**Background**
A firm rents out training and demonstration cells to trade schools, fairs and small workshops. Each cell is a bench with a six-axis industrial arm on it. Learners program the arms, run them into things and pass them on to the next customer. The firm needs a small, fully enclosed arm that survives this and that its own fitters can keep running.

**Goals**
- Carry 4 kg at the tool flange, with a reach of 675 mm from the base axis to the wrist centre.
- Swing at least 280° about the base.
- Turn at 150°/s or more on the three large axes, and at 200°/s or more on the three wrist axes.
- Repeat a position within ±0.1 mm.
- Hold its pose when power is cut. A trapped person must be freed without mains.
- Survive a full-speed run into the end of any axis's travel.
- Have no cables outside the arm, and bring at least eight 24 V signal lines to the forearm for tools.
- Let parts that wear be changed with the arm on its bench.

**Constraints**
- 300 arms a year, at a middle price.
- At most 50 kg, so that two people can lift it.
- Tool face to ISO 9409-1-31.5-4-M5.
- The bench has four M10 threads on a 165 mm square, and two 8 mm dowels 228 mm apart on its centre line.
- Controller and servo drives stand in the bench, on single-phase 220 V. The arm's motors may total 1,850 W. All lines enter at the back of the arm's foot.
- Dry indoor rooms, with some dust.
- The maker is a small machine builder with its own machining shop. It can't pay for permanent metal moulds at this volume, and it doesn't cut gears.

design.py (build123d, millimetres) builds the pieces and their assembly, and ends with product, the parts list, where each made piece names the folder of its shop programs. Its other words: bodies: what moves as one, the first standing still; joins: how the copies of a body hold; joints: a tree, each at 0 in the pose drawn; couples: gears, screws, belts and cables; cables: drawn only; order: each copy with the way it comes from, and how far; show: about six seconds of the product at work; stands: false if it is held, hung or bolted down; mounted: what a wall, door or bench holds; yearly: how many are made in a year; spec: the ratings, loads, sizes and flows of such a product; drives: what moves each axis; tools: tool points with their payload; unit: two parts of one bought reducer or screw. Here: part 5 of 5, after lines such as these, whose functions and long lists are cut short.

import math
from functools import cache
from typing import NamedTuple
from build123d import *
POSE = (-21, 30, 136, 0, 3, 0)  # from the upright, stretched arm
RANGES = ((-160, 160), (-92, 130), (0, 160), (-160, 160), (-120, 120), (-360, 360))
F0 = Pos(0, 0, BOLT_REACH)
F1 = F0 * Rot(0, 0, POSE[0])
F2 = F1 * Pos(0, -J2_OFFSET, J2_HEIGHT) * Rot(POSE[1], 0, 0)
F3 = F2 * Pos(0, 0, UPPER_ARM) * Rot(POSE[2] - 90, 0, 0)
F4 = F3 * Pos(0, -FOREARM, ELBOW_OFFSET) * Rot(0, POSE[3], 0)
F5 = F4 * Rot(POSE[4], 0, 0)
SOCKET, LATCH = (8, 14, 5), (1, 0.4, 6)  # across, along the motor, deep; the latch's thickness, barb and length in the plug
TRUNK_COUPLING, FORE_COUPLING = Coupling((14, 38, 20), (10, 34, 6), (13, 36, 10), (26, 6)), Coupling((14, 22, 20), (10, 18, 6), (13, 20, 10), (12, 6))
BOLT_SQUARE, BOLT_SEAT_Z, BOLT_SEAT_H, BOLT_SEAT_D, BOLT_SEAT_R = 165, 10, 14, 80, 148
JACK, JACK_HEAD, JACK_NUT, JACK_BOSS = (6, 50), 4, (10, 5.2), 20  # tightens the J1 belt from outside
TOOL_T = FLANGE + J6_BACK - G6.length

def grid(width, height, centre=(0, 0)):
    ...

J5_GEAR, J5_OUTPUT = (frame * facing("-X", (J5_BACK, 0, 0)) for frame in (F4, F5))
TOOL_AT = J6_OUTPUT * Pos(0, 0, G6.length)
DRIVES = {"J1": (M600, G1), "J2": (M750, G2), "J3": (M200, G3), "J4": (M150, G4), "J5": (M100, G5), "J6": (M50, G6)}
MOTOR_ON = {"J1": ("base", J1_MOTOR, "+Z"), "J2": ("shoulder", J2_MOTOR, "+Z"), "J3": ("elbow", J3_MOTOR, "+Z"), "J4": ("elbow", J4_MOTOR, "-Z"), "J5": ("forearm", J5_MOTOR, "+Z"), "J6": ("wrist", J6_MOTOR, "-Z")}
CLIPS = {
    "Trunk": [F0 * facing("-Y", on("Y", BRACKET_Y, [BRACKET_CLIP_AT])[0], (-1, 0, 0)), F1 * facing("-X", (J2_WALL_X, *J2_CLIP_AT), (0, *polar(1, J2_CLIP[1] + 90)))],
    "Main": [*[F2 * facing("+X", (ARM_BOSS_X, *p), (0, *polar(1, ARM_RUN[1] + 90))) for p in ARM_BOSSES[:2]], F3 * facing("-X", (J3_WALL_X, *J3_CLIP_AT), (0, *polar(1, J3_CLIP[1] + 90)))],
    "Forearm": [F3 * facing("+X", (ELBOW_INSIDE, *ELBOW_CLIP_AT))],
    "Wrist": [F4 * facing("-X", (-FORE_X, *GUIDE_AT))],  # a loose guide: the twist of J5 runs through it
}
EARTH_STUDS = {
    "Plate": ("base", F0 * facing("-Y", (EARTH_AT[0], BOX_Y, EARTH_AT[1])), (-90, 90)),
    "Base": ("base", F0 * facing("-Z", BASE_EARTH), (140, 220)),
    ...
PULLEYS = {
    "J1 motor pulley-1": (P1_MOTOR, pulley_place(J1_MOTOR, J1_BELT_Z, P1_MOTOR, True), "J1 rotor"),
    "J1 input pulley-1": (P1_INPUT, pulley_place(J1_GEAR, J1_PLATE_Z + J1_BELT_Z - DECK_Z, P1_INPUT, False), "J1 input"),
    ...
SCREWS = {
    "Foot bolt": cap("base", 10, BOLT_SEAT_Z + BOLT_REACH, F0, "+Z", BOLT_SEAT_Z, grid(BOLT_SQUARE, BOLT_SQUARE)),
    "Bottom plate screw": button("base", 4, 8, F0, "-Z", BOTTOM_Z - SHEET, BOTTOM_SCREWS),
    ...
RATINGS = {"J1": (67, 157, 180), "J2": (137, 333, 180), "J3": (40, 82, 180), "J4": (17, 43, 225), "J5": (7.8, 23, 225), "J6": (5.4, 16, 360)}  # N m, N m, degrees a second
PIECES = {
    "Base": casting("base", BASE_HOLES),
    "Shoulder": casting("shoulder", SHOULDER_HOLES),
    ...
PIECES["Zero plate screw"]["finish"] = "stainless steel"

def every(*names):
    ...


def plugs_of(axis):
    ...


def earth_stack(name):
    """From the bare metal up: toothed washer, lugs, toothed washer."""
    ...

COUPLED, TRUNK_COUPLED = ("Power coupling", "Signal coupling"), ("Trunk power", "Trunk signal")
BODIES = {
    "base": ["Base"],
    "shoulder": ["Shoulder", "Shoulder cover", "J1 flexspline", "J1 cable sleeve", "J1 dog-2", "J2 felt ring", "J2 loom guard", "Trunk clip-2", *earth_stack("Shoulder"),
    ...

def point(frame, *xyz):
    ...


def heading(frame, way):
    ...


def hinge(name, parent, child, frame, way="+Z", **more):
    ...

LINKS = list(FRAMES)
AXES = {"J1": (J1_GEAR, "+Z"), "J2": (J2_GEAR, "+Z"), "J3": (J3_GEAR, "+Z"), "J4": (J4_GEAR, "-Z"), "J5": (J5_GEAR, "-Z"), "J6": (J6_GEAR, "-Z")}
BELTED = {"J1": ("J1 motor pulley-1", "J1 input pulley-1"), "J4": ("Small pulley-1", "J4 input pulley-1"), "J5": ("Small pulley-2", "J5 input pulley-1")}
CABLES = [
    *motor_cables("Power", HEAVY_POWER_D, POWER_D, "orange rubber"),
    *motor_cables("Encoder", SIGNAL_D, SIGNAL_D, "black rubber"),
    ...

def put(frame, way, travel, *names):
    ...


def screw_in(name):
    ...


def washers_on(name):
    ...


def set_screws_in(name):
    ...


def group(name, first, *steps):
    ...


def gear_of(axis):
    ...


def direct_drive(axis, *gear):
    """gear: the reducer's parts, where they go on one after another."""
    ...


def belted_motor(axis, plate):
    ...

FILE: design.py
def plug_in(axis, back):
    place = MOTOR_ON[axis][1]
    return {"put": plugs_of(axis), "path": [heading(place, (0, SOCKET[2] + 0.5, 0)), heading(place, back)]}


def belt_on(axis):
    return {"put": every(f"{axis} belt"), "in_place": "wound"}  # the endless belt is slipped over its pulleys, then tightened in the slots


def earth_on(name):
    return [*[put(EARTH_STUDS[name][1], "+Z", 120, copy) for copy in earth_stack(name)], screw_in(f"{name} earth screw")]


def by_way_of(frame, name, *moves):
    return {"put": every(name), "path": [heading(frame, way) for way in moves]}


def input_bearing(k):
    return f"Input bearing outer ring-{k}", f"Input bearing inner ring-{k}"


# The looms are made up and tested beforehand. The main loom's upper plugs and lugs pass the J1 sleeve, the troughs and the upper arm's windows one after another
# as each joint closes. Only the elbow end of the forearm's loom is drawn through the J4 sleeve with bare contacts. Clips and grommets open to go round a loom.
# The output faces of the J2, J3, J5 and J6 reducers and the J5 bearing cap get anaerobic flange sealant, which keeps their grease in.
ORDER = [
    {"put": ["Base-1"]}, screw_in("Deck plug screw"), put(F0, "+Z", 40, "J1 dog-1"), screw_in("Base dog screw"), put(F0, "+Z", 30, "J1 buffer-1", "J1 buffer-2"), put(F0, "+Z", 20, "J1 felt ring"),
    group("turret", ["Shoulder"], put(F0, "-Z", 40, "J1 dog-2"), screw_in("Shoulder dog screw"), put(F0, "-Z", 30, "J1 cable sleeve"), put(F0, "-Z", 100, *gear_of("J1")), screw_in("J1 output screw"),
          put(F0, "-Z", 35, "J1 input pulley"), *set_screws_in("J1 input set screw")),
    put(F0, "+Z", 90, "@turret"), screw_in("J1 housing screw"), put(F0, "-Z", 230, "J1 standoff"),
    belted_motor("J1", "J1 motor plate"), put(F0, "-Z", 220, "@J1 motor unit"), belt_on("J1"), washers_on("J1 plate washer"), screw_in("J1 plate screw"),
    group("jack", ["J1 jack screw"], put(F0, "-Y", JACK[1], "J1 jack nut")), put(F0, "+Y", JACK[1], "@jack"), plug_in("J1", (0, 0, -100)),
    by_way_of(CLIPS["Trunk"][1], "Trunk clip-2", (0, 0, 10), (0, -40, 0), (0, 0, 125)), screw_in("J2 clip screw"),
    direct_drive("J2"), put(F1, "+X", 190, "@J2 drive"), screw_in("J2 housing screw"), plug_in("J2", (0, 0, -40)), put(F1, "+X", 50, "J2 loom guard"), put(F1, "+X", 50, "J2 felt ring"),
    group("arm unit", ["Upper arm"], put(F2, "-X", 20, "J2 dog"), screw_in("J2 dog screw"), put(F2, "-X", 30, "J2 front buffer"),
          put(F2, "+Y", 20, "J2 buffer"), put(F2, "-X", 20, "J3 stop pin"), washers_on("J3 post washer"), screw_in("J3 post screw"), put(F2, "-X", 30, "J3 buffer"), screw_in("Arm plug screw")),
    put(F2, "+X", 70, "@arm unit"), screw_in("J2 output screw"),
    direct_drive("J3"),
    group("elbow unit", ["Elbow housing"], put(F3, "-Y", 25, "J4 stop pin"), put(F3, "+X", 135, "@J3 drive"), screw_in("J3 housing screw"), plug_in("J3", (0, 0, -50)),
          put(F3, "+X", 40, "J3 loom guard"), put(F3, "+X", 40, "J3 felt ring"),
          *[by_way_of(F3, f"{name} socket", (40, 0, 0), (0, 125, 0)) for name in COUPLED], screw_in("Coupling screw")),
    put(F3, "-X", 40, "@elbow unit"), screw_in("J3 output screw"),
    group("forearm unit", ["Forearm"], put(F4, "+Y", 50, "Forearm grommet"), put(F4, "+Y", 45, "J4 cable sleeve"), put(F4, "+Y", 80, *gear_of("J4")), screw_in("J4 output screw"),
          put(F4, "+Y", 40, "Small dog-1"), screw_in("J4 dog screw"), put(F4, "+Y", 40, "Small buffer-1", "Small buffer-2"),
          put(F4, "+Y", 30, "J4 input pulley"), *set_screws_in("J4 input set screw"), screw_in("Forearm plug screw")),
    put(F3, "-Y", 60, "@forearm unit"), screw_in("J4 housing screw"), put(F3, "+Y", 160, "J4 standoff"),
    belted_motor("J4", "Small motor plate-1"), put(F3, "+Y", 150, "@J4 motor unit"), belt_on("J4"), washers_on("J4 plate washer"), screw_in("J4 plate screw"), plug_in("J4", (0, 0, -60)),
    *[by_way_of(F3, f"{name} plug", (0, FORE_COUPLING.nose[2] + 1, 0), (40, 0, 0), (0, 100, 0)) for name in COUPLED],
    put(F4, "-Y", 130, "Wrist housing"), put(F5, "+X", 30, "Wave washer"),
    group("J5 cap unit", ["J5 bearing cap"], put(J5_GEAR, "+Z", 15, *input_bearing(1)), put(J5_GEAR, "+Z", 30, *gear_of("J5")), screw_in("J5 housing screw"), put(J5_GEAR, "+Z", 10, *input_bearing(2)),
          put(J5_GEAR, "-Z", 15, "J5 input spacer"), by_way_of(J5_GEAR, "J5 input key", (2, 0, 0), (0, 0, -20)), put(J5_GEAR, "-Z", 20, "J5 input pulley"),
          washers_on("J5 input washer"), screw_in("J5 input screw")),
    put(F4, "+X", 30, "@J5 cap unit"), screw_in("J5 mounting screw"), put(F5, "-X", 100, "J5 output screw"),
    group("trunnion unit", ["Trunnion"], put(F5, "+X", 20, "Wrist bearing outer ring", "Wrist bearing inner ring"), put(F5, "+X", 15, "Bearing spacer")),
    put(F4, "-X", 25, "@trunnion unit"), screw_in("Trunnion screw"), put(F4, "-X", 20, "Wrist grommet"),
    put(F4, "-X", 15, "Small dog-2"), screw_in("J5 dog screw"), put(F4, "-X", 15, "Small buffer-3", "Small buffer-4"),
    belted_motor("J5", "Small motor plate-2"), put(F4, "+X", 120, "@J5 motor unit"), belt_on("J5"), washers_on("J5 plate washer"), screw_in("J5 plate screw"), plug_in("J5", (0, 0, -40)),
    # the J6 unit comes with its wave generator loose: the pin is pressed in first, with the output's disc on an anvil inside the cup, so that the rollers bear nothing
    group("J6 reducer", ["J6 flexspline", "J6 circular spline"], put(F5, "-Y", 15, "Tool dowel")),
    direct_drive("J6", ["J6 wave generator"], ["@J6 reducer"]), put(F5, "-Y", 120, "@J6 drive"), screw_in("J6 housing screw"), put(F5, "+Z", 45, *plugs_of("J6")),
    put(F5, "-Y", 15, "Tool flange"), screw_in("Tool flange screw"),
    # the harness is clipped and earthed, then the arm is closed
    put(F2, "+X", 40, "Main clip-1", "Main clip-2"), screw_in("Arm clip screw"), by_way_of(F3, "Main clip-3", (-45, 0, 0), (0, 8, 0), (0, 0, -30), (0, 8, -6), (0, 20, 0), (-70, 0, 0)), screw_in("J3 clip screw"),
    screw_in("J4 clip screw"), *[by_way_of(F3, name, (30, 0, 0), (0, 70, 0)) for name in ("Forearm clip", "Clip nut")], put(F4, "-X", 15, "Wrist clip"), screw_in("Clip screw"),
    *[step for name in list(EARTH_STUDS)[1:] for step in earth_on(name)],
    put(F5, "+Z", 15, "Wrist lid"), screw_in("Wrist lid screw"),
    put(F4, "+X", 35, "Fork cover-1"), put(F4, "+X", 30, "Right cover screw"), put(F4, "-X", 35, "Fork cover-2"), put(F4, "-X", 30, "Left cover screw"),
    group("port panel", ["Port lid"], put(F4, "-Z", 15, "User connector"), screw_in("User connector screw"), put(F4, "+Z", 12, "Blanking plug", "Port grommet")),
    put(F4, "+Z", 30, "@port panel"), screw_in("Port lid screw"),
    put(F3, "+Z", 15, "Elbow lid"), screw_in("Elbow lid screw"), put(F3, "+Z", 15, "Zero plate"), screw_in("Zero plate screw"),
    put(F3, "+Y", 15, "Rear lid"), screw_in("Rear lid screw"), put(F3, "-X", 15, "Side lid"), screw_in("Side lid screw"),
    put(F2, "+X", 25, "Arm cover"), screw_in("Arm cover screw"),
    group("hub unit", ["Hub plug"], put(F2, "-X", 10, "Hub O-ring"), put(F2, "+X", 10, "Hub cap"), screw_in("Hub plug screw")), put(F2, "+X", 25, "@hub unit"), screw_in("Hub cap screw"),
    put(F1, "-X", 35, "Shoulder cover"), put(F1, "-X", 35, "Shoulder cover screw"),
    group("bracket unit", ["Harness bracket"], put(F0, "+Y", 10, "Bracket standoff"), screw_in("Bracket screw"),
          *[put(F0, "-Y", 20, f"{name} socket") for name in TRUNK_COUPLED], screw_in("Trunk socket screw")),
    group("connector panel", ["Connector plate"], put(F0, "+Y", 20, "Brake release socket"), screw_in("Release socket screw"),
          put(F0, "-Y", 20, "Encoder battery"), put(F0, "-Y", 25, "Saddle clamp-1"), screw_in("Battery clamp screw"), *earth_on("Plate"),
          put(F0, "+Y", 25, "Base connector"), put(F0, "-Y", 25, "@bracket unit"), screw_in("Connector screw"),
          *[put(F0, "-Z", 15, f"{name} plug") for name in TRUNK_COUPLED], put(F0, "-Y", 15, "Trunk clip-1"), screw_in("Base clip screw"), put(F0, "+Y", 10, "Clip nut-2")),
    put(F0, "+Y", 90, "@connector panel"), screw_in("Connector plate screw"),
    put(F0, "-Z", 15, "Bottom plate"), screw_in("Bottom plate screw"),
    *[{"put": [copy], "path": [[0, 0, 40], [x / 2, y / 2, 0]]} for copy, (x, y) in zip(every("Foot bolt"), grid(BOLT_SQUARE, BOLT_SQUARE))],
]


def move(seconds, *angles):
    return {"move": {axis: angle - drawn for axis, angle, drawn in zip(DRIVES, angles, POSE)}, "seconds": seconds}


product = {
    "name": "Six-axis small industrial robot arm",
    "yearly": 300,
    "pieces": PIECES,
    "bodies": {body: every(*names, *[n for n, s in SCREWS.items() if s.body == body], *[n for n, p in PULLEYS.items() if p[2] == body]) for body, names in BODIES.items()},
    "joins": [
        ["Saddle clamp-1", "Encoder battery-1", "clamp"],
        ["J3 buffer-1", "J3 stop pin-1", "press"], ["Tool dowel-1", "J6 flexspline-1", "press"], ["J4 stop pin-1", "Elbow housing-1", "press"], ["Wrist bearing inner ring-1", "Trunnion-1", "press"],
        *[[f"{axis} loom guard-1", f"{axis} circular spline-1", "glue"] for axis in ("J2", "J3")],
        ["J1 felt ring-1", "Base-1", "glue"], ["J2 felt ring-1", "Shoulder-1", "glue"], ["J3 felt ring-1", "Elbow housing-1", "glue"],
        *[[f"J1 buffer-{k}", "J1 dog-1", "glue"] for k in (1, 2)], ["J2 front buffer-1", "J2 dog-1", "glue"], *[[f"Small buffer-{k + 1}", f"Small dog-{k // 2 + 1}", "glue"] for k in range(4)],
        ["Forearm grommet-1", "Forearm-1", "snap"], ["Wrist grommet-1", "Trunnion-1", "snap"],
        *[[f"{name} plug-1", f"{name} socket-1", "snap"] for name in COUPLED + TRUNK_COUPLED], *[[plug, f"{axis} motor-1", "snap"] for axis in DRIVES for plug in plugs_of(axis)],
    ],
    "joints": [
        *[hinge(axis, LINKS[k], LINKS[k + 1], *AXES[axis], range=[end - POSE[k] for end in RANGES[k]]) for k, axis in enumerate(DRIVES)],
        *[hinge(f"{axis} rotor", body, f"{axis} rotor", place, way) for axis, (body, place, way) in MOTOR_ON.items()],
        *[hinge(f"{axis} input", MOTOR_ON[axis][0], f"{axis} input", *AXES[axis]) for axis in BELTED],
    ],
    "couples": [
        *[{"follows": f"{axis} input" if axis in BELTED else f"{axis} rotor", "drive": axis, "ratio": g.ratio if axis == "J3" else -g.ratio,
           "between": [f"{axis} wave generator-1", f"{axis} flexspline-1"], "unit": True} for axis, (_, g) in DRIVES.items()],
        *[{"follows": f"{axis} rotor", "drive": f"{axis} input", "between": list(pair), "belt": f"{axis} belt-1"} for axis, pair in BELTED.items()],
    ],
    # Hard stops: the pads are met at 162.5 degrees each way on J1 and J4, -92.4 and 133 on J2, -6 and 166.5 on J3, and 125 each way on J5. No cable passes J6.
    # Combined limit: leaning back with a stretched elbow, the elbow's box would reach the turntable (at J2 -65 with J3 0, at -84 with J3 30),
    #   so the controller keeps J2 above -62 - J3 / 2. From J3 60 on, J2 has its whole range.
    # Zeros: a 6 h6 pin goes through the reamed holes across each joint, at J1 0, J2 45, J3 90, J4 0 and J5 0 degrees. For J6, a gauge that lies on the
    #   wrist's machined top pins the flange's 5 H7 hole. The notches at J1 and the lines at J4 show from outside that the turn counts are right.
    "drives": [{"joint": axis, "by": [f"{axis} motor-1", f"{axis} rotor-1"], "rated": rated, "peak": peak, "speed": speed, "brake": True} for axis, (rated, peak, speed) in RATINGS.items()],
    "tools": [{"on": "Tool flange-1", "at": point(TOOL_AT, 0, 0, TOOL_T), "payload_kg": 4}],
    # The drives, the 24 V supply and the safety relay stand in the bench's panel. All rails enter at the base connector, in modules of their own:
    #   phases (10 A a pole), brakes and user signals, screened encoder pairs.
    # Motor rail: six servo drives on 220 V single phase, behind a 10 A breaker; each drive trips on overload. Rated / peak: J1 3.5 / 10.5 A,
    #   J2 4.2 / 12.6 A (two poles a phase for both), J3 1.6 / 4.8 A, J4 1.4 / 4.2 A, J5 1 / 3 A, J6 0.7 / 2.1 A.
    # Brake rail: 24 V 2.2 A from the panel's supply, through one relay on each drive's brake output.
    # Brake release: a hand unit with its own 24 V battery and a hold-to-run button for each axis plugs into the socket on the connector plate.
    #   It feeds the brakes through diodes, past the relays, so that a person can be freed with the drives and the mains off.
    # Encoder rail: 5 V 0.2 A from each drive, with its RS-485 pair; 3.6 V from the battery keeps the turn counts.
    # Stop: a two-channel button opens the safety relay, which drops the drives' contactor and all brake relays.
    # Cables up to the elbow have ETFE cores in a PUR jacket, and are rated for a twist of 360 degrees a metre each way. J1 gives them 160 over 553 mm: 290.
    #   1 to 6: three phases, earth and the brake pair, J1 to J6. J1 and J2 4 x 0.75 + 2 x 0.25 mm2, the others 6 x 0.25 mm2 (cores of 1.15, 300 V).
    #   12 to 17: each encoder's supply, data and battery pairs, 3 x 2 x 0.08 mm2 in a screen. 23: the user's nine signal wires (24 V 0.5 A).
    #   7 to 11, 18 to 22 and 24: the same, from the base connector to the trunk sockets.
    #   25: the battery's pair, bridged to the six encoders at the base connector. 26: the brake release.
    #   27 to 34: the earth, 1.5 mm2, from the connector's earth contact to its plate, and on from stud to stud, on bare metal, through every link to the wrist.
    # From the elbow's couplings on, the loom is loose, fine-stranded ETFE robot wire in a greased sleeve, so that each core twists by itself and slides on the others.
    #   35 to 46: the power and brake cores of J5 and J6, 0.25 mm2, 600 V. 47 to 52: their encoder pairs, and 53 to 57 the user's, each in a served screen.
    #   J4 twists a pair 160 degrees over 247 mm and J5 120 over 239: 0.85% and 0.66% of shear at its skin, where the jacketed cable is rated for 1.4%.
    # J1 belt: with the connector plate out, slacken the four plate screws through the box and turn the jack screw. For a new belt, also pull the two trunk plugs
    #   and open their clip; it passes over the plugs and up through the motor plate. The robot stays on its bench.
    "cables": CABLES,
    "order": ORDER,
    "show": [move(1.2, -85, 25, 110, 0, 45, -90), move(0.7, -85, 55, 105, 0, 20, -90), move(0.7, -85, 10, 90, 0, 80, -90), move(1.3, 0, -15, 75, 90, -60, 90),
             move(1.2, 85, 25, 110, 0, 45, 270), move(0.7, 85, 55, 105, 0, 20, 270), move(0.6, 85, 20, 115, 0, 45, 270), move(1.2, *POSE)],
    "stands": False,
    "mounted": every("Base", "Foot bolt"),
    "spec": {"grams": 40000, "volts": 220, "watts": 1850, "mates": [["Tool flange-1", "PCD 31.5"]]},
}
